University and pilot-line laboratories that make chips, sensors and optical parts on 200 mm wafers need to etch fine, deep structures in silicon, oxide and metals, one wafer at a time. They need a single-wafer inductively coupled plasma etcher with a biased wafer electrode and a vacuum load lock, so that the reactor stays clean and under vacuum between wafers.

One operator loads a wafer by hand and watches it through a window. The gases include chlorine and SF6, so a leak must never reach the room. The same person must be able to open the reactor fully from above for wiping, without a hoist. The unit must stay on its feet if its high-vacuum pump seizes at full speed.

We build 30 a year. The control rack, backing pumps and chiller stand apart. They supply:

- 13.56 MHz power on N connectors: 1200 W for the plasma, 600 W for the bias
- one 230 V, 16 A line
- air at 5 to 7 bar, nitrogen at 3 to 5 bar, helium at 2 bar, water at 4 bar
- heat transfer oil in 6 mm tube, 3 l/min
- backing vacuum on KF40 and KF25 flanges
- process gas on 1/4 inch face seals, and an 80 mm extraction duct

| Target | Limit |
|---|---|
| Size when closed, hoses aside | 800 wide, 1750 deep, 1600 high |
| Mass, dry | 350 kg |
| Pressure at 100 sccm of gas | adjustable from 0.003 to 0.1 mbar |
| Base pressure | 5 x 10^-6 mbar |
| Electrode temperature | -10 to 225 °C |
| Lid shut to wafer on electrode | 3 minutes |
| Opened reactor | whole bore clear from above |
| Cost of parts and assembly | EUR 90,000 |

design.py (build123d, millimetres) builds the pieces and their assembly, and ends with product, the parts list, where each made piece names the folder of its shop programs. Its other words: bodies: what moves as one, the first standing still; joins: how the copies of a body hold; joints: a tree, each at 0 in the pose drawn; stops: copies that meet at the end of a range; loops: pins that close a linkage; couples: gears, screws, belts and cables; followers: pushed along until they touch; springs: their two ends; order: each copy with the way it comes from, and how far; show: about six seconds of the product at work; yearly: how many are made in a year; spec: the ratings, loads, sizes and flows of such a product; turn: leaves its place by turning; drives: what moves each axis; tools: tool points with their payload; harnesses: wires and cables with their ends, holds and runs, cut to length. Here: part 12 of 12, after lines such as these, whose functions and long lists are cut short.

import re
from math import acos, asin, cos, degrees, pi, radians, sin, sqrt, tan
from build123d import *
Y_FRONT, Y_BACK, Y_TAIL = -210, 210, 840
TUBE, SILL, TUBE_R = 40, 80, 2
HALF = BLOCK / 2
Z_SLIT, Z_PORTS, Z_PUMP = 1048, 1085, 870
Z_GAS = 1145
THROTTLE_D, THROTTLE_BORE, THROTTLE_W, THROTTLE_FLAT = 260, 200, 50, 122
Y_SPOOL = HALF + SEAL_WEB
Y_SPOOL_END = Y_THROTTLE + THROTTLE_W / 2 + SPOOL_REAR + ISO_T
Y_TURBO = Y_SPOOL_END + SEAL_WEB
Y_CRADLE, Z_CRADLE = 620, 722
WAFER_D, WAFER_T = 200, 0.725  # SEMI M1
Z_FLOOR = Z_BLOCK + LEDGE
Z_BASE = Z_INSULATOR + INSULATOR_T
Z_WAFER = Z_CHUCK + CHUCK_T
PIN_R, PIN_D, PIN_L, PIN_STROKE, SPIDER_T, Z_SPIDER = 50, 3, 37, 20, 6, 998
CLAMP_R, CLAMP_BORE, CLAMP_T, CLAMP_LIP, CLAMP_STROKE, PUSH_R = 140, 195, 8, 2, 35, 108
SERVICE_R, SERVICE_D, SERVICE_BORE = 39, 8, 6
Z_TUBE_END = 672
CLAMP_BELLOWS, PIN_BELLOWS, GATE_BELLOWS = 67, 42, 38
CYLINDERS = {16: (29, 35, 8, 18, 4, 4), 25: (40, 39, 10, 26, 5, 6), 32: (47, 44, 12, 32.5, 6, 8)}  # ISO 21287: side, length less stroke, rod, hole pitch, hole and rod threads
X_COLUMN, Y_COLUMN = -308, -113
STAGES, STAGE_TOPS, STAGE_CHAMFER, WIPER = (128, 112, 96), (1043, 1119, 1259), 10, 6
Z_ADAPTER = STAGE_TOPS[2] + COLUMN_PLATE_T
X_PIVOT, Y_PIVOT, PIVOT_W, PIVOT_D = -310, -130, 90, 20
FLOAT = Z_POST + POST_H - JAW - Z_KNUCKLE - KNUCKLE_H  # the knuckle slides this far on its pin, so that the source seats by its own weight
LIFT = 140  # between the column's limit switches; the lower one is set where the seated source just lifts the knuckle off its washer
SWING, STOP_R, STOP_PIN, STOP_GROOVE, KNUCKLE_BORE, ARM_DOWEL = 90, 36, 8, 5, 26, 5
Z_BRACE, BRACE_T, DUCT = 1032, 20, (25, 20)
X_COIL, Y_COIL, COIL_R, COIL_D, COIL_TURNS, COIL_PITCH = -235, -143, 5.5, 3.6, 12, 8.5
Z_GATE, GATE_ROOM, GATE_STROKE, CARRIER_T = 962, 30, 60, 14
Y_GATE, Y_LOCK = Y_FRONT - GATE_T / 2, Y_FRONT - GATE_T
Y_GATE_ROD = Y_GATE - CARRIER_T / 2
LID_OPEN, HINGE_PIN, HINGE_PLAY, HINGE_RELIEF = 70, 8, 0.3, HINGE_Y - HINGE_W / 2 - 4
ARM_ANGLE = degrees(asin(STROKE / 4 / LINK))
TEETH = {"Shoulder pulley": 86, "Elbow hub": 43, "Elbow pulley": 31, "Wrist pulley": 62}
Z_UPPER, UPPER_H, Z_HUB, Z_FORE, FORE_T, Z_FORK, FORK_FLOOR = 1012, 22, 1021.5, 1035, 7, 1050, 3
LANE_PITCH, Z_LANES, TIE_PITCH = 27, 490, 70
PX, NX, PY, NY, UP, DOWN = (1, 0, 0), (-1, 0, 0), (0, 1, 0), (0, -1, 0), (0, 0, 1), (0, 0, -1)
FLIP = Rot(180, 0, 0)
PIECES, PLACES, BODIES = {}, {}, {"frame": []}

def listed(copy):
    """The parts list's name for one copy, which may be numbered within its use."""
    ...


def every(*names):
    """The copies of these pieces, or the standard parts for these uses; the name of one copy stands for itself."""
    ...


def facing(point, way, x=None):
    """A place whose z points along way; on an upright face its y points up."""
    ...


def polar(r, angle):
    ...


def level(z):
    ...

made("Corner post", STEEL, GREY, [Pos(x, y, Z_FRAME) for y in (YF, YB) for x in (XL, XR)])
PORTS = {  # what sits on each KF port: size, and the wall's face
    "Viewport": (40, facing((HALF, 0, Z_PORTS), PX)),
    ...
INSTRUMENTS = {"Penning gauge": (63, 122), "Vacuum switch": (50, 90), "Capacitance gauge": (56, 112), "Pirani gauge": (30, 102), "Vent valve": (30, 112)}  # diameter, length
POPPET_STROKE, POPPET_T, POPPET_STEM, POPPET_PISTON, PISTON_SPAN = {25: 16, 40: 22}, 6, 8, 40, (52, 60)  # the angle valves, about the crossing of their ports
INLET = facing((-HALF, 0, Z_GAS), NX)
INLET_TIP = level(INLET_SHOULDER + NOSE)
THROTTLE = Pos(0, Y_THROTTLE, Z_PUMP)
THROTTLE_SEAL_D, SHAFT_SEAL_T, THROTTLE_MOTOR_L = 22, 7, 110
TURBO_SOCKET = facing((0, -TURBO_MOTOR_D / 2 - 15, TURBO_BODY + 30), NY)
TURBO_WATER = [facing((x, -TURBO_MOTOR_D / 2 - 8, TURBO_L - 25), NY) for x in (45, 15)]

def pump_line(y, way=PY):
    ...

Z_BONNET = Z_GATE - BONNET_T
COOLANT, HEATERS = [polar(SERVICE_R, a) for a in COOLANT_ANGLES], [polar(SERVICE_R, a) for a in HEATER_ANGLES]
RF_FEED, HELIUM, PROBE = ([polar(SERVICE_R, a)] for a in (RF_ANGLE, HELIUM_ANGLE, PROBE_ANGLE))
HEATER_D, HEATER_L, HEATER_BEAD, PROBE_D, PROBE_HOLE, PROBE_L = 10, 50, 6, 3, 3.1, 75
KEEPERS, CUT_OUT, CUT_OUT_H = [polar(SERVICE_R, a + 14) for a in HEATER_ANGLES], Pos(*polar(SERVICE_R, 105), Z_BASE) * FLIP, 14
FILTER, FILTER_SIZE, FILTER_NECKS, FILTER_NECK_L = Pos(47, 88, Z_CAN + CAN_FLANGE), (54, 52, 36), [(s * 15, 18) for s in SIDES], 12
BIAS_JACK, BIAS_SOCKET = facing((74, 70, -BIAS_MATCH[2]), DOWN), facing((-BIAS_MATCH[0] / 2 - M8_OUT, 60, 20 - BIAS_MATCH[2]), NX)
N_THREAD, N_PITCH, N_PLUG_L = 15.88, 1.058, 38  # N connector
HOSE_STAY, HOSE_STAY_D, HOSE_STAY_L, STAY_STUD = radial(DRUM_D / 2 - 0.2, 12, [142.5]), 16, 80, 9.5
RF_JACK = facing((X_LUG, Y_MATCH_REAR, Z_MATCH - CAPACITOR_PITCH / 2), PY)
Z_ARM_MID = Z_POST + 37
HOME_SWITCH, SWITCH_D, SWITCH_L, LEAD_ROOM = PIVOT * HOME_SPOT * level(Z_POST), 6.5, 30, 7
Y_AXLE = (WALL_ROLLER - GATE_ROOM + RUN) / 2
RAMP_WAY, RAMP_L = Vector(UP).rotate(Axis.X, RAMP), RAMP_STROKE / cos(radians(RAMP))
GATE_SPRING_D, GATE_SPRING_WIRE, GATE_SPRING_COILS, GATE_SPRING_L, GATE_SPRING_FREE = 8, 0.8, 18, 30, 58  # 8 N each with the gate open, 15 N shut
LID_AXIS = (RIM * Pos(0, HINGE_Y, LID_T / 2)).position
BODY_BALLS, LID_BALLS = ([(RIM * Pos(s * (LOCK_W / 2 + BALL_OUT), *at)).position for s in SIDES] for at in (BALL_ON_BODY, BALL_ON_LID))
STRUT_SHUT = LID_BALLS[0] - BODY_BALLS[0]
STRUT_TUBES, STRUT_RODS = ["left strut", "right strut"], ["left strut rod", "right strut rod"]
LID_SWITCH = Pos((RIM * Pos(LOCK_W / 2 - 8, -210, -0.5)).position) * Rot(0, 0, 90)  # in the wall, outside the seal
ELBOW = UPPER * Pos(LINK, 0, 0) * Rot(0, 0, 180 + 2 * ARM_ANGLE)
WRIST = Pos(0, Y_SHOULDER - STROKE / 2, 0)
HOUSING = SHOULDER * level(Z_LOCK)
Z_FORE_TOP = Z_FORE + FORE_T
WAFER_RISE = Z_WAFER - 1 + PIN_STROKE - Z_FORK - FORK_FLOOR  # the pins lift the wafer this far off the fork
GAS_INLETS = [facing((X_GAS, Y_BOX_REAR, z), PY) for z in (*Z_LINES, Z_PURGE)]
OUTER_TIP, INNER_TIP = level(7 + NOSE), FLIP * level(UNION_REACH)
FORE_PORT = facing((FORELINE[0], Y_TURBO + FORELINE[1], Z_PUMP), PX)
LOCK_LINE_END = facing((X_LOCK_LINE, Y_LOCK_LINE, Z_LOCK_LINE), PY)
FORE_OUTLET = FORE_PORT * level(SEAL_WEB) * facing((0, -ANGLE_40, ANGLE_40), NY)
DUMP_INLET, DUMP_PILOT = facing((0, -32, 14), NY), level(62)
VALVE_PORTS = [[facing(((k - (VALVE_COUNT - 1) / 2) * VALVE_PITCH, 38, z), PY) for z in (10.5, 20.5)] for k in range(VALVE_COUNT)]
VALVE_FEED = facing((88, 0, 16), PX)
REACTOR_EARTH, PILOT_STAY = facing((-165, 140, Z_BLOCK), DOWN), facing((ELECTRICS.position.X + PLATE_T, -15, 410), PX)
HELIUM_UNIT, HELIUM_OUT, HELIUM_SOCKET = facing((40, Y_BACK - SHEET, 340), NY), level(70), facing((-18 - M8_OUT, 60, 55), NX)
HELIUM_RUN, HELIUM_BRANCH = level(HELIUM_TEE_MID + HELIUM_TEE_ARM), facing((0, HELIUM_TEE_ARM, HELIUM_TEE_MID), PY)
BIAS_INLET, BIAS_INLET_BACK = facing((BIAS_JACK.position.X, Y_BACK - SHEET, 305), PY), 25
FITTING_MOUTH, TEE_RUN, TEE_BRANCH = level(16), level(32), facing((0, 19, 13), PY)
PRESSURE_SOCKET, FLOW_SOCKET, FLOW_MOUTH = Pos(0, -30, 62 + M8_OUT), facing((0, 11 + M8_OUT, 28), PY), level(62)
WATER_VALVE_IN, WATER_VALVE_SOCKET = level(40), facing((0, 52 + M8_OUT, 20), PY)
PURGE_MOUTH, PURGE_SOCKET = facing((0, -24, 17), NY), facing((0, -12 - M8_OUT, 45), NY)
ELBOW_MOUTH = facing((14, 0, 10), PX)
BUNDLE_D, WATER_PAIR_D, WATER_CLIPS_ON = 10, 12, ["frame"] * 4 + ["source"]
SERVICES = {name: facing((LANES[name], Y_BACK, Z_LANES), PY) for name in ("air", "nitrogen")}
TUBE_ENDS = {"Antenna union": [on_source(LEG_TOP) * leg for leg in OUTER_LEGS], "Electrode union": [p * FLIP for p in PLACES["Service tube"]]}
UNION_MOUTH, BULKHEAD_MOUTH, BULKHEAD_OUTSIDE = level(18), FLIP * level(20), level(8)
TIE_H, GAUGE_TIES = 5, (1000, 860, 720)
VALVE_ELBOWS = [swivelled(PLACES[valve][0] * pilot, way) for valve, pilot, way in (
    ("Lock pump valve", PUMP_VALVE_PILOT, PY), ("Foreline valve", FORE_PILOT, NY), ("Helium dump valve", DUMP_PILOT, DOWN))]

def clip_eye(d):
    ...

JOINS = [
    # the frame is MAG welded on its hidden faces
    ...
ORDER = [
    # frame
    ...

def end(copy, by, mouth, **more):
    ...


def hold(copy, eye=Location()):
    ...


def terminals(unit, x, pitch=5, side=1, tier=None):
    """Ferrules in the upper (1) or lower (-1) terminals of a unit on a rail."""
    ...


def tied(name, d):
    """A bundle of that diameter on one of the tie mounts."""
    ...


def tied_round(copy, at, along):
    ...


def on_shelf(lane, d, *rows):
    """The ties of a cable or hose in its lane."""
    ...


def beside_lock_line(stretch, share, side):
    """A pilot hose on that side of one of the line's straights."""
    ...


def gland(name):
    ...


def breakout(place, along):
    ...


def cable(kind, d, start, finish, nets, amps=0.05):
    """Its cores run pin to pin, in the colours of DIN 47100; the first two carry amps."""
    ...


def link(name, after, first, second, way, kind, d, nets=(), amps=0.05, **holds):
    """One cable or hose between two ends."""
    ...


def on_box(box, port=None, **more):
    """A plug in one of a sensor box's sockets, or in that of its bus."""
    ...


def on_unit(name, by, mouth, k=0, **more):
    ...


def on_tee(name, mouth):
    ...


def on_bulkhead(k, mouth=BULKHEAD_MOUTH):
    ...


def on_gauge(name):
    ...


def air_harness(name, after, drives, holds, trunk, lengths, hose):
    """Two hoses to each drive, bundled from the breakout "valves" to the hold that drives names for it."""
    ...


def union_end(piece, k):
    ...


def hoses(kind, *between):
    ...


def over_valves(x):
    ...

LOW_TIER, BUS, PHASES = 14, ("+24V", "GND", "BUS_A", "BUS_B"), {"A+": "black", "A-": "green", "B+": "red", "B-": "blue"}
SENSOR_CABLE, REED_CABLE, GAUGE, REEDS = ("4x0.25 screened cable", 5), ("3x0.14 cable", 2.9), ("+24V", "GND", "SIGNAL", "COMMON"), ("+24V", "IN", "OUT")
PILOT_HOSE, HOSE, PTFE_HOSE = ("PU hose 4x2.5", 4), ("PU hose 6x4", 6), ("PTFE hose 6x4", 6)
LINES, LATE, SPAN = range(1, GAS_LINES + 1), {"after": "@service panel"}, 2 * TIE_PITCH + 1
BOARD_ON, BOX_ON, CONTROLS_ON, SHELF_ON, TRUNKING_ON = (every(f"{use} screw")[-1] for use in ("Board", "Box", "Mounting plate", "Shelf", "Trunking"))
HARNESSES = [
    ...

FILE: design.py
    {"name": "Turbo", "after": SHELF_ON,
     "ends": {"pump": end("Turbo pump-1", "M23 6", PLACES["Turbo pump"][0] * TURBO_SOCKET, row=PX), "strip": terminals("Terminal strip", 0)},
     "holds": {"post": tied("turbo post", 6.6), **on_shelf("turbo", 6.6, 4, 2, 0), "gland": gland("turbo"), "rail": tied("turbo", 6.6)},
     "runs": [["pump", 148, "post", 145, "row 4", SPAN, "row 2", SPAN, "row 0", 83, "gland", 260, "rail", 125, "strip"]],
     "cables": [{"kind": "3x1 cable", "d": 6.6, "from": "strip", "to": "pump", "cores": [["L", "1", "1", "brown", 3], ["N", "2", "2", "blue", 3], ["PE", "3", "3", "green-yellow"]]}]},
    {"name": "Throttle", "after": SHELF_ON,
     "ends": {"motor": end("Throttle motor-1", "M12 8", THROTTLE * level(-THROTTLE_FLAT - THROTTLE_MOTOR_L - 12) * FLIP, row=PX), "controller": terminals("Field controller", -50, 3.5)},
     "holds": {"shelf": tied("throttle shelf", 6.6), "gland": gland("throttle"), "rail": tied("throttle", 6.6)},
     "runs": [["motor", 130, "shelf", 84, "gland", 335, [-130, 100, 545], "rail", 120, "controller"]],
     "cables": [{"kind": "8x0.25 screened cable", "d": 6.6, "from": "controller", "to": "motor",
                 "cores": [[net, str(k), str(k), colour, 1.5 if k < 5 else 0.05] for k, (net, colour) in enumerate(zip(
                     ("A+", "A-", "B+", "B-", "+5V", "0V", "ENC A", "ENC B"), ("white", "brown", "green", "yellow", "grey", "pink", "blue", "red")), 1)]}]},
    {"name": "Heaters", "after": "@pedestal",
     "ends": {**{f"heater {k}": end(copy, "lead", at * FLIP * level(HEATER_BEAD), pitch=2) for k, (copy, at) in enumerate(zip(every("Cartridge heater"), PLACES["Cartridge heater"]), 1)},
              "cut-out": on_unit("Thermal cut-out", "lead", level(CUT_OUT_H), pitch=4), "probe": on_unit("Thermocouple", "lead", FLIP),
              "splice": {"by": "splice", "at": [62, 30, 900], "along": UP},
              "power": on_unit("RF filter", "ferrule", Pos(-12, -12, FILTER_SIZE[2]), row=PX, pitch=5, fitted_in_place=True),
              "sense": on_unit("RF filter", "screw", Pos(15, -12, FILTER_SIZE[2]), row=PX, pitch=5)},
     # the RF rod brings the electrode's heat to the tie, which is therefore of PEEK
     "holds": {"top": breakout(Pos(36, 18, 862), DOWN), "tie": {"tie": "RF rod-1", "material": "PEEK", "at": [SERVICE_R, 8, 770], "along": DOWN}, "foot": breakout(FILTER * Pos(-2, -24, 95), DOWN)},
     "runs": [["heater 1", 105, "top"], ["heater 2", 135, [-5, 30, 915], "top"], ["heater 3", 130, [20, -22, 915], "top"], ["cut-out", 115, "top"], ["probe", 90, "top"], ["splice", 55, "top"],
              {"via": ["top", 100, "tie", 135, "foot"], "cover": "white braid"}, ["foot", 60, "power"], ["foot", 65, "sense"]],
     "wires": [["HEAT", "power.1", "cut-out.1", "1 mm2 brown PTFE", 5.3], ["HEAT SAFE", "cut-out.2", "splice.1", "1 mm2 brown PTFE", 5.3],
               *[["HEAT SAFE", "splice.1", f"heater {k}.1", "0.5 mm2 brown PTFE", 1.8] for k in (1, 2, 3)],
               *[["N", f"heater {k}.2", f"power.{k + 1}", "0.5 mm2 blue PTFE", 1.8] for k in (1, 2, 3)]],
     "cables": [cable("2x0.22 screened PTFE cable", 2.8, "probe", "sense", ("TC+", "TC-"), 0.001)]},
    {"name": "Heater supply", "after": CONTROLS_ON,
     "ends": {"strip": terminals("Terminal strip", -25), "filter": on_unit("RF filter", "lead", Pos(*FILTER_NECKS[0], -FILTER_NECK_L) * FLIP)},
     "holds": {"rail": tied("heater", 6.6)}, "runs": [["strip", 125, "rail", 315, [-60, 112, 505], "filter"]],
     "cables": [{"kind": "3x1 cable", "d": 6.6, "from": "strip", "to": "filter", "cores": [["HEAT", "1", "1", "brown", 5.3], ["N", "2", "2", "blue", 5.3], ["PE", "3", "3", "green-yellow"]]}]},
    link("Thermocouple", CONTROLS_ON, terminals("Field controller", -27, 3.5, tier=LOW_TIER), on_unit("RF filter", "lead", Pos(*FILTER_NECKS[1], -FILTER_NECK_L) * FLIP),
         [105, "rail", 115, "can", 60, "side", 140, [-90, 100, 530], "rear", 115], "2x0.22 screened cable", 2.8, ("TC+", "TC-"), 0.001, rail=tied("thermocouple", 2.8),
         can=tied("probe can", 2.8), side=tied("probe side", 2.8), rear=tied("probe rear", 2.8)),
    link("Bias RF", "@service panel", on_unit("Bias inlet", "solder", FLIP * level(BIAS_INLET_BACK)), on_unit("Bias plug", "solder", level(N_PLUG_L)), [150], "coax RG393", 9.9),
    link("Bay bus", "Trunking lid-1", terminals("Field controller", -76, 3.5, tier=LOW_TIER), on_box("bay"), [150, "tie", 58], *SENSOR_CABLE, BUS, 1, tie=tied("bay bus", SENSOR_CABLE[1])),
    link("Lock bus", CONTROLS_ON, terminals("Field controller", 20, 3.5, tier=LOW_TIER), on_box("lock"), [105, "rail", 340, [-140, Y_FRONT, 565], "front", 325, [-140, -290, 860]], *SENSOR_CABLE, BUS, 0.3,
         rail=tied("lock bus", SENSOR_CABLE[1]), front=tied("bus front", SENSOR_CABLE[1])),
    link("Shelf bus", SHELF_ON, terminals("Field controller", -4, 3.5, tier=LOW_TIER), on_box("shelf"), [105, "rail", 325, [-160, 60, 540], "gland", 84, "row 0", SPAN, "row 2", TIE_PITCH + 1, "row 3", 110],
         *SENSOR_CABLE, BUS, 0.5, rail=tied("shelf bus", SENSOR_CABLE[1]), gland=gland("bus"), **on_shelf("bus", SENSOR_CABLE[1], 0, 2, 3)),
    *[link(name, SHELF_ON, on_unit(unit, "M8 4", socket, k, row=PX, keyed="numbered sleeves"), on_box("shelf", port), [length], *REED_CABLE, nets, amps)
      for port, (name, unit, k, socket, length, nets, amps) in enumerate((
          ("Source flow", "Flow sensor", 0, FLOW_SOCKET, 95, GAUGE[:3], 0.02), ("Turbo flow", "Flow sensor", 1, FLOW_SOCKET, 100, GAUGE[:3], 0.02),
          ("Air pressure", "Regulator", 0, PRESSURE_SOCKET, 105, GAUGE[:3], 0.03), ("Sealing gas valve", "Sealing gas valve", 0, PURGE_SOCKET, 285, ("PURGE", "GND", "REACTOR VENT"), 0.2),
          ("Nitrogen pressure", "Regulator", 1, PRESSURE_SOCKET, 90, GAUGE[:3], 0.03), ("Water valve", "Water valve", 0, WATER_VALVE_SOCKET, 90, ("WATER", "GND"), 0.2)))],
    *[link(name, "@service panel", on_gauge(name), on_box("bay", port, fitted_in_place=True), [first, "high", 141, "middle", 141, "low", last, "gland", *inside], *SENSOR_CABLE, GAUGE, 0.1,
           gland=gland(name), **{tie: tied(f"{side} {z}", SENSOR_CABLE[1]) for tie, z in zip(("high", "middle", "low"), GAUGE_TIES)}, unit=tied(name, SENSOR_CABLE[1]))
      for port, (name, side, first, last, inside) in enumerate((
          ("Penning gauge", "right", 300, 330, [148, "unit", 135]), ("Capacitance gauge", "left", 310, 280, [150, "unit", 125])))],
    link("Helium control", "@service panel", on_unit("Helium controller", "M8 4", HELIUM_SOCKET, row=UP), on_box("bay", 2), [140, "tie", 110], *SENSOR_CABLE, BUS, 0.15,
         tie=tied("helium control", SENSOR_CABLE[1])),
    link("Bias control", CONTROLS_ON, on_unit("Bias matching unit", "M8 4", BIAS_SOCKET, row=UP), on_box("bay", 3), [140], *SENSOR_CABLE, BUS, 0.6),
    {"name": "Electrode switches", "after": "@clamp drive",
     "ends": {"pins": on_unit("Pin cylinder", "lead", facing((0, -CYLINDERS[16][0] / 2, -45), NY)), "clamp": on_unit("Clamp cylinder", "lead", facing((0, -CYLINDERS[25][0] / 2, -60), NY)),
              **{f"{drive} plug": on_box("bay", port, after=CONTROLS_ON, fitted_in_place=True) for drive, port in (("pins", 4), ("clamp", 5))}},
     "holds": {"tie": tied_round("Clamp cylinder-1", (-12, -CYLINDERS[25][0] / 2 - 1.5, 745), DOWN), "drives": breakout(Pos(-40, -46, 680), DOWN),
               "can": hold("Hose grommet-4"), "box": breakout(Pos(-130, 45, 322), PY)},
     "runs": [["pins", 90, "tie", 80, "drives"], ["clamp", 110, "drives"], {"via": ["drives", 145, "can", 290, "box"], "cover": "ties"}, ["box", 70, "pins plug"], ["box", 70, "clamp plug"]],
     "cables": [cable("3x0.14 PTFE cable", REED_CABLE[1], drive, f"{drive} plug", REEDS, 0.02) for drive in ("pins", "clamp")]},
    link("Gate switches", "@lock", on_unit("Gate cylinder", "lead", facing((CYLINDERS[32][0] / 2, 0, -60), PX)), on_box("lock", 2), [235], *REED_CABLE, REEDS, 0.02),
    link("Arm switches", "@lock", on_unit("Arm actuator", "lead", facing((0, 0, -75), DOWN)), on_box("lock", 4), [220], *REED_CABLE, REEDS, 0.02),
    link("Pirani gauge", "@lock", on_gauge("Pirani gauge"), on_box("lock", 1), [195], *SENSOR_CABLE, GAUGE),
    link("Vent valve", "@lock", on_unit("Vent valve", "lead", facing((-INSTRUMENTS["Vent valve"][0] / 2, 0, 70), NX)), on_box("lock", 0), [135, "vent 0", 120, "vent 1", 97, "vent 2", 170],
         "2x0.25 cable", 3.6, ("VENT", "GND"), 0.1, **{f"vent {k}": tied(f"vent {k}", 3.6) for k in range(3)}),
    link("Lid switch", "@lock", on_unit("Lid switch", "lead", FLIP * level(SWITCH_L), pitch=1.1), on_box("lock", 5, fitted_in_place=True),
         [145, list((LID_SWITCH * level(-105)).position), "lid 0", 82, "lid 1", 135], "2x0.14 cable", 2.9, ("+24V", "LID SHUT"), 0.02,
         **{f"lid {k}": tied(f"lid {k}", 2.9) for k in range(2)}),
    {"name": "Pilot air", "after": SHELF_ON,
     "ends": {**{f"valve {k}": on_unit("Valve terminal", "fitting", VALVE_PORTS[4 + k][1]) for k in range(len(VALVE_ELBOWS))},
              **{name: on_unit("Vacuum valve elbow", "fitting", ELBOW_MOUTH, k) for k, name in enumerate(("lock", "foreline", "dump"))}},
     "holds": {"plate": tied("pilot air", 8.4), **{tie: tied(f"pilot {tie}", bundle) for tie, bundle in (("left", 8.4), ("rear", 6.8), ("right", 4), ("side", 4))},
               "gland": hold("Hose gland-1", level(7)), **on_shelf("foreline", 4, 0, 2, 3), "post": tied_round("Pump post-1", (-8, Y_CRADLE - TUBE / 2 - 2, 575), UP),
               **{tie: tied(f"foreline {tie}", 4) for tie in ("post top", "cradle", "pump", "body")},
               "stay": tied_round("Hose stay-2", (PILOT_STAY * Pos(HOSE_STAY_D / 2 + 4.2, 0, HOSE_STAY_L - 12)).position, PX),
               **{tie: beside_lock_line(*where) for tie, *where in (("line", 4, 0.55, NX), ("low", 2, 0.95, NX), ("middle", 2, 0.65, polar(1, 225)), ("high", 2, 0.3, NY))}},
     "runs": [*[[f"valve {k}", 140, "plate"] for k in range(len(VALVE_ELBOWS))], {"via": ["plate", 75, "stay", 92, "left"], "cover": "ties"},
              ["left", 145, "right", 115, [98, -58, 415], "side", 118, "line", 215, "low", 86, "middle", 105, "high", 170, "lock"], ["left", 140, [-35, 60, 405], "rear", 110, "dump"],
              ["rear", 150, "gland", 84, "row 0", SPAN, "row 2", TIE_PITCH + 1, "row 3", 150, "post", 94, "post top", 100, [26, Y_CRADLE - 29, Z_CRADLE - 2], "cradle", 135, "pump", 145, "body", 135, "foreline"]],
     "cables": hoses(PILOT_HOSE, ("valve 0", "lock"), ("valve 1", "foreline"), ("valve 2", "dump"))},
    *[link(f"{name.capitalize()} feed", SHELF_ON, on_tee(name, TEE_RUN), on_bulkhead(list(SERVICES).index(name), BULKHEAD_OUTSIDE),
           [101, "row 4", SPAN, "row 2", SPAN, "row 0", 83], *HOSE, **on_shelf(name, 6, 0, 2, 4)) for name in ("air", "nitrogen")],
    link("Air supply", "@service panel", on_bulkhead(0), on_unit("Valve terminal", "fitting", VALVE_FEED), [120, "high", 125, "low", 110], *HOSE, high=tied("air high", 6), low=tied("air low", 6)),
    link("Gas box feed", BOX_ON, on_tee("air", TEE_BRANCH), on_unit("Box air inlet", "fitting", BULKHEAD_OUTSIDE), [150], *HOSE),
    link("Sealing gas", SHELF_ON, on_tee("nitrogen", TEE_BRANCH), on_unit("Sealing gas valve", "fitting", PURGE_MOUTH), [350], *HOSE),
    link("Nitrogen", "@service panel", on_bulkhead(1), on_unit("Vent valve", "fitting", level(INSTRUMENTS["Vent valve"][1])), [150, "rear", 140, "front", 320, [-112, Y_FRONT, 555], "reactor", 480], *HOSE,
         rear=tied("nitrogen rear", 6), front=tied("nitrogen front", 6), reactor=tied("nitrogen", 6)),
    *[link(name.capitalize(), "@pedestal", on_unit("Oil bulkhead", "fitting", BULKHEAD_MOUTH, k) | LATE, union_end("Electrode union", k), [550, [PLACES["Hose grommet"][k].position.X, -60, 330], "can", length], *PTFE_HOSE,
           can=hold(f"Hose grommet-{k + 1}")) for k, (name, length) in enumerate((("coolant in", 150), ("coolant out", 135)))],
    link("Helium", "@pedestal", on_unit("Helium tee", "fitting", HELIUM_RUN) | LATE, union_end("Electrode union", 2), [355, [40, -60, 370], "can", 135], *PTFE_HOSE, can=hold("Hose grommet-3")),
    link("Helium dump", "@service panel", on_unit("Helium tee", "fitting", HELIUM_BRANCH), on_unit("Helium dump valve", "fitting", DUMP_INLET), [150], *PTFE_HOSE),
    {"name": "Turbo water", "after": SHELF_ON,
     "ends": {"supply": on_unit("Hose fitting", "fitting", FITTING_MOUTH, 1), "return": on_unit("Flow sensor", "fitting", FLOW_MOUTH, 1),
              **{name: on_unit("Turbo pump", "fitting", port) for name, port in zip(("in", "out"), TURBO_WATER)}},
     "holds": {"low": breakout(Pos(-55, 755, 640), (0, 1, 2)), "high": breakout(Pos(-45, 775, 685), (0, 1, 2))},
     "runs": [["supply", 118, "low"], ["return", 68, "low"], {"via": ["low", 52, "high"], "cover": "ties"}, ["high", 81, "in"], ["high", 89, "out"]],
     "cables": hoses(HOSE, ("supply", "in"), ("out", "return"))},
    {"name": "Source water", "after": SHELF_ON,  # its loop behind the column pays out as the source lifts and swings
     "ends": {"supply": on_unit("Hose fitting", "fitting", FITTING_MOUTH), "return": on_unit("Flow sensor", "fitting", FLOW_MOUTH),
              "in": on_bulkhead(len(SERVICES), BULKHEAD_OUTSIDE), "out": on_unit("Return bulkhead", "fitting", BULKHEAD_OUTSIDE)},
     "holds": {**on_shelf("Capacitance gauge", 10.2, 4, 2), **{f"clip {k}": hold(copy, clip_eye(WATER_PAIR_D)) for k, copy in enumerate(every("Water clip"), 1)}},
     "runs": [["supply", 120, "row 4"], ["return", 95, "row 4"], {"via": ["row 4", SPAN, "row 2", 435, [-190, 250, 590], "clip 1", 134, "clip 2", 136, "clip 3", 145, [-217, 90, 1045], "clip 4"], "cover": "ties"},
              {"via": ["clip 4", 760, [-222, 50, 885], [-236, 110, 835], [-242, 170, 885], [-230, 165, 1150], "clip 5"], "cover": "braid"}, ["clip 5", 115, "in"], ["clip 5", 115, "out"]],
     "cables": hoses(HOSE, ("supply", "in"), ("out", "return"))},
    link("Antenna water in", "@drum", on_bulkhead(len(SERVICES)), union_end("Antenna union", 2), [140], *PTFE_HOSE),
    link("Antenna water out 1", "@drum", union_end("Antenna union", 0), on_tee("water", TEE_BRANCH), [140, "wall", 108], *PTFE_HOSE, wall=tied("antenna water", 6)),
    link("Antenna water out 2", "@drum", union_end("Antenna union", 1), on_tee("water", TEE_RUN), [350, [20, -55, 1365]], *PTFE_HOSE),
    air_harness("Electrode air", "@clamp drive", {"pins": "cylinder", "clamp": "drives"},
                {"valves": over_valves(39), "clip": hold("Hose clip-3", clip_eye(BUNDLE_D)), "can": hold("Can grommet-1"), "drives": breakout(Pos(-42, 42, 660), UP),
                 "cylinder": tied_round("Clamp cylinder-1", (-CYLINDERS[25][0] / 2 - 3.4, 12, 735), UP)},
                ["valves", 112, "clip", 265, "can", 130, "drives", 90, "cylinder"], {"pins A": 120, "pins B": 75, "clamp A": 65, "clamp B": 135}, ("PTFE hose 4x2.5", 4)),
    air_harness("Lock air", "@service panel", {"gate": "drives", "arm": "drives"},
                {"valves": over_valves(-65), "clip": hold("Hose clip-2", clip_eye(BUNDLE_D)), "drives": hold("Hose clip-1", clip_eye(BUNDLE_D))},
                ["valves", 112, "clip", 405, [-90, Y_FRONT, 552], "drives"], {"gate A": 140, "gate B": 105, "arm A": 310, "arm B": 300}, PILOT_HOSE),
]


# ======================================================================== Product
def joint(name, kind, on, moves, at, axis, span=None, **more):
    return {"name": name, "type": kind, "on": on, "moves": moves, "at": list(at), "axis": list(axis), **({"range": list(span)} if span else {}), **more}


def stretched(copy, length, upper, lower):
    """A bellows between two bodies."""
    piece, _, k = copy.rpartition("-")
    foot = PLACES[piece][int(k) - 1]
    return {"copy": copy, "from": [upper, list((foot * level(length)).position)], "to": [lower, list(foot.position)]}


def mate(copy, name, face):
    return [copy, name, list(face.position), list(face.z_axis.direction)]


product = {
    "name": "ICP-RIE plasma etcher with load lock",
    "yearly": 30,
    "pieces": PIECES,
    "bodies": BODIES,
    "joins": JOINS,
    "joints": [
        joint("source lift", "slide", "frame", "lift", (X_COLUMN, Y_COLUMN, STAGE_TOPS[0]), UP, (0, LIFT)),
        # swung by hand, the source stays by 4 N m of friction in its bushes
        joint("source swing", "turn-slide", "lift", "source", (X_PIVOT, Y_PIVOT, Z_ARM_MID), UP, range={"turn": [0, SWING], "slide": [0, FLOAT]}, after={"source lift": LIFT}, holds_by="hand"),
        joint("lid", "hinge", "frame", "lid", LID_AXIS, NX, (0, LID_OPEN)),  # 11 N lift it, and from 25 degrees on it opens by itself; its float in the eyes is no joint
        *[joint(b, "hinge", "frame", b, at, NX) for b, at in zip(STRUT_TUBES, BODY_BALLS)],
        *[joint(b, "slide", tube, b, at, STRUT_SHUT.normalized()) for tube, b, at in zip(STRUT_TUBES, STRUT_RODS, BODY_BALLS)],
        joint("gate", "slide", "frame", "gate", (0, Y_GATE_ROD, Z_BONNET), DOWN, (0, GATE_STROKE)),
        joint("gate plate", "slide", "gate", "gate plate", (0, Y_GATE + Y_AXLE, Z_SLIT), RAMP_WAY, (0, RAMP_L)),
        joint("arm", "hinge", "frame", "upper link", HOUSING.position, UP, (0, 2 * ARM_ANGLE), after={"gate": GATE_STROKE, "clamp": CLAMP_STROKE}),
        joint("elbow", "hinge", "upper link", "forearm", (ELBOW * level(Z_FORE)).position, DOWN, (0, 4 * ARM_ANGLE)),
        joint("wrist", "hinge", "forearm", "fork", (WRIST * level(Z_FORE_TOP)).position, UP, (0, 2 * ARM_ANGLE)),
        joint("wafer", "slide", "fork", "wafer", PLACES["Wafer"][0].position, UP, (0, WAFER_RISE), loose=True, after={"lid": LID_OPEN}),
        joint("clamp", "slide", "frame", "clamp", (0, 0, Z_FLOOR), UP, (0, CLAMP_STROKE)),
        joint("pins", "slide", "frame", "pins", (0, 0, Z_BASE), UP, (0, PIN_STROKE)),
        joint("throttle", "hinge", "frame", "throttle", THROTTLE.position, UP, (0, 90)),
        joint("turbo", "hinge", "frame", "rotor", (0, Y_TURBO + 200, Z_PUMP), PY),
        joint("lock valve", "slide", "frame", "lock poppet", PLACES["Lock valve poppet"][0].position, DOWN, (0, POPPET_STROKE[25])),
        joint("foreline valve", "slide", "frame", "foreline poppet", PLACES["Foreline poppet"][0].position, UP, (0, POPPET_STROKE[40])),
    ],
    "stops": [
        *[{"joint": "lid", "at": at, "between": ["Lock lid-1", "Lock body-1"]} for at in (0, LID_OPEN)],  # afloat, it opens a degree more, to the gas springs' ends
        *[{"joint": "source swing.turn", "at": at, "between": ["Knuckle-1", listed("Stop pin-1")]} for at in (0, SWING)],
        *[{"joint": "source swing.slide", "at": at, "between": ["Knuckle-1", stop]} for at, stop in ((0, "Thrust washer-1"), (FLOAT, "Pivot post-1"))],
        *[{"joint": "source lift", "at": at, "between": ["Column ram-1", "Column base-1"]} for at in (0, LIFT)],  # the limit switches, short of the column's own ends
        *[{"joint": name, "at": at, "between": [f"{unit} piston-1", f"{unit} cylinder-1"]}
          for name, unit, ends in (("gate", "Gate", (0, GATE_STROKE)), ("clamp", "Clamp", [CLAMP_STROKE]), ("pins", "Pin", (0, PIN_STROKE))) for at in ends],
        {"joint": "clamp", "at": 0, "between": ["Clamp ring-1", "Chuck plate-1"]},
        {"joint": "gate plate", "at": 0, "between": ["Gate-1", "Gate housing-1"]},
        {"joint": "gate plate", "at": RAMP_L, "between": ["Gate cheek-1", "Gate axle-2"]},
        *[{"joint": "lock valve", "at": at, "between": ["Lock valve poppet-1", "Lock pump valve-1"]} for at in (0, POPPET_STROKE[25])],
        *[{"joint": "foreline valve", "at": at, "between": ["Foreline poppet-1", "Foreline valve-1"]} for at in (0, POPPET_STROKE[40])],
    ],
    "loops": [{"between": [rod, "lid"], "at": list(at), "axis": PX} for rod, at in zip(STRUT_RODS, LID_BALLS)],
    "couples": [
        {"follows": "elbow", "drive": "arm", "ratio": TEETH["Shoulder pulley"] / TEETH["Elbow hub"], "between": ["Elbow hub-1", "Shoulder pulley-1"], "belt": "Shoulder band-1"},
        {"follows": "wrist", "drive": "elbow", "ratio": TEETH["Elbow pulley"] / TEETH["Wrist pulley"], "between": ["Wrist pulley-1", "Elbow pulley-1"], "belt": "Wrist band-1"},
    ],
    "followers": [{"joint": "gate plate", "between": ["Gate glide-1", "Gate housing-1"], "toward": 1}],
    "springs": [
        *[{"copy": copy, "from": ["gate", list(at.position)], "to": ["gate plate", list((at * level(GATE_SPRING_L)).position)]} for copy, at in zip(every("Gate spring"), PLACES["Gate spring"])],
        *[stretched(copy, CLAMP_BELLOWS, "frame", "clamp") for copy in every("Clamp bellows")],
        stretched("Pin bellows-1", PIN_BELLOWS, "frame", "pins"),
        stretched("Gate bellows-1", GATE_BELLOWS, "frame", "gate"),
        *[{"copy": copy, "from": ["frame", list(low)], "to": ["lid", list(high)]} for copy, low, high in zip(every("Gas spring rod"), BODY_BALLS, LID_BALLS)],
        {"copy": "Coiled cable-1", "from": ["frame", [X_COIL, Y_COIL - COIL_R, Z_BRACE]], "to": ["lift", [X_COIL, Y_COIL - COIL_R, Z_ADAPTER + LEAD_ROOM]]},  # a cable that stretches
    ],
    "drives": [  # the air drives at 6 bar
        {"joint": "source lift", "by": ["Column base-1", "Column ram-1"], "rated": 2000, "peak": 2500, "speed": 10, "brake": True},  # its screw locks itself
        {"joint": "gate", "by": ["Gate cylinder-1", "Gate piston-1"], "rated": 415, "peak": 480, "speed": 50},
        {"joint": "arm", "by": ["Arm actuator-1", "Arm actuator shaft-1"], "rated": 1.8, "peak": 2.2, "speed": 30},
        {"joint": "clamp", "by": ["Clamp cylinder-1", "Clamp piston-1"], "rated": 245, "peak": 295, "speed": 20},
        {"joint": "pins", "by": ["Pin cylinder-1", "Pin piston-1"], "rated": 90, "peak": 90, "speed": 15},
        {"joint": "throttle", "by": ["Throttle motor-1", "Throttle motor output-1"], "rated": 2.5, "peak": 4, "speed": 90},
        {"joint": "turbo", "by": ["Turbo pump-1", "Turbo rotor-1"], "rated": 0.15, "peak": 0.3, "speed": 234000},
        {"joint": "lock valve", "by": ["Lock pump valve-1", "Lock valve poppet-1"], "rated": 450, "peak": 550, "speed": 50},  # less the closing spring
        {"joint": "foreline valve", "by": ["Foreline valve-1", "Foreline poppet-1"], "rated": 300, "peak": 400, "speed": 50},
    ],
    "tools": [{"on": "Fork-1", "at": list(PLACES["Wafer"][0].position), "payload_kg": 1.5},
              {"on": "Pin spider-1", "at": [0, 0, Z_WAFER], "payload_kg": 1.5}],
    "harnesses": HARNESSES,
    "order": ORDER,
    "show": [
        {"move": {"lid": LID_OPEN, "foreline valve": POPPET_STROKE[40]}, "seconds": 0.7},
        {"move": {"lid": 0}, "seconds": 0.6},
        {"move": {"lock valve": POPPET_STROKE[25]}, "seconds": 0.1},
        {"move": {"lock valve": 0}, "seconds": 0.1},
        {"move": {"gate": GATE_STROKE, "clamp": CLAMP_STROKE, "throttle": 90, "turbo": 360}, "seconds": 0.5},
        {"move": {"arm": 2 * ARM_ANGLE, "turbo": 1080}, "seconds": 0.9},
        {"move": {"pins": PIN_STROKE - WAFER_RISE}, "seconds": 0.2},
        {"move": {"pins": PIN_STROKE, "wafer": WAFER_RISE}, "seconds": 0.2},
        {"move": {"pins": 0, "wafer": 0}, "seconds": 0.3},
        {"move": {"arm": 0, "turbo": 1800}, "seconds": 0.8},
        {"move": {"gate": 0, "clamp": 0, "throttle": 0}, "seconds": 0.4},
        {"move": {"source lift": LIFT, "lid": LID_OPEN}, "seconds": 0.8},
        {"move": {"source swing.turn": SWING}, "seconds": 1},
    ],
    "spec": {
        "size": [685, None, None],
        "grams": 316000,
        "wafer": WAFER_D, "mbar": 1e-6, "litres_per_second": 800, "range_c": [-20, 250], "hot": dict.fromkeys(every("Cartridge heater"), 300),
        "flows": [
            {"of": "process gas", "bar": 2, "bore": 1, "in": list(GAS_INLETS[0].position), "out": [0, 0, Z_GAS]},
            {"of": "nitrogen", "bar": 2, "bore": 1, "in": list(GAS_INLETS[-1].position), "out": [0, 0, Z_GAS]},
            *[{"of": "water", "bar": 4, "bore": 4, "in": list((TUBE_ENDS["Antenna union"][2] * level(10)).position), "out": list((outlet * level(10)).position)}
              for outlet in TUBE_ENDS["Antenna union"][:2]],
            {"of": "heat transfer oil", "bar": 4, "bore": 4, "in": [*COOLANT[0], Z_TUBE_END], "out": [*COOLANT[1], Z_TUBE_END]},
            {"of": "helium", "bar": 0.012, "bore": 1, "in": [*HELIUM[0], Z_TUBE_END], "out": [0, 0, Z_WAFER + 1]},
            # Port and pump line pass 1900 l/s, which leaves 800 of the turbo's 1360 at the reactor: 100 sccm stand at 0.002 mbar.
            # The gap round the shut throttle passes 12 l/s, and the same flow stands at 0.14 mbar.
            {"of": "vacuum", "bar": 1, "bore": 80, "in": [0, HALF - 10, Z_PUMP], "out": [0, Y_SPOOL_END - 10, Z_PUMP], "open": {"throttle": 90}},
            {"of": "vacuum", "bar": 1, "bore": 16, "in": list((FORE_PORT * level(-20)).position), "out": list((FORE_OUTLET * level(-10)).position),
             "open": {"foreline valve": POPPET_STROKE[40]}, "shut": {"foreline valve": 0}},
            {"of": "vacuum", "bar": 1, "bore": 10, "in": list((PORTS["Lock pump valve"][1] * level(-10)).position), "out": list((LOCK_LINE_END * level(-10)).position),
             "open": {"lock valve": POPPET_STROKE[25]}, "shut": {"lock valve": 0}},
        ],
        "volts": 230, "watts": 2100,  # from the mains: heaters, turbo and the 24 V loads
        "rpm": 39000, "meets": ["Cl2", "SF6", "O2 plasma"],
        "vacuum": ["Reactor block-1", "Lock body-1", "Gate housing-1", "Throttle ring-1"],
        "mates": [
            mate("Reactor block-1", "KF40 port", PORTS["Vacuum switch"][1]),
            mate("Reactor block-1", "KF16 port", PORTS["Capacitance gauge"][1]),
            mate("Lock body-1", "KF25 port", PORTS["Lock pump valve"][1]),
            mate("Spool flange-1", "ISO-F200 flange", pump_line(Y_SPOOL, NY)),
            mate("Spool flange-2", "ISO-F200 flange", pump_line(Y_SPOOL_END)),
            mate("Foreline valve-1", "KF40 flange", FORE_OUTLET),
            mate("Lock line flange-2", "KF25 flange", LOCK_LINE_END),
            mate("RF jack-1", "N jack", RF_JACK * level(18.7)),
            mate("Gate housing-1", "slit 200 low", facing((0, Y_FRONT, Z_SLIT), PY)),
            mate("Chuck plate-1", "wafer chuck 200", level(Z_WAFER)),
            mate("Inlet flange-1", "face seal 1/4 male", INLET * INLET_TIP),
            mate("Gas inlet-1", "face seal 1/4 male", GAS_INLETS[0] * OUTER_TIP),
            ["Wafer-1", "wafer 200"],
        ],
    },
}
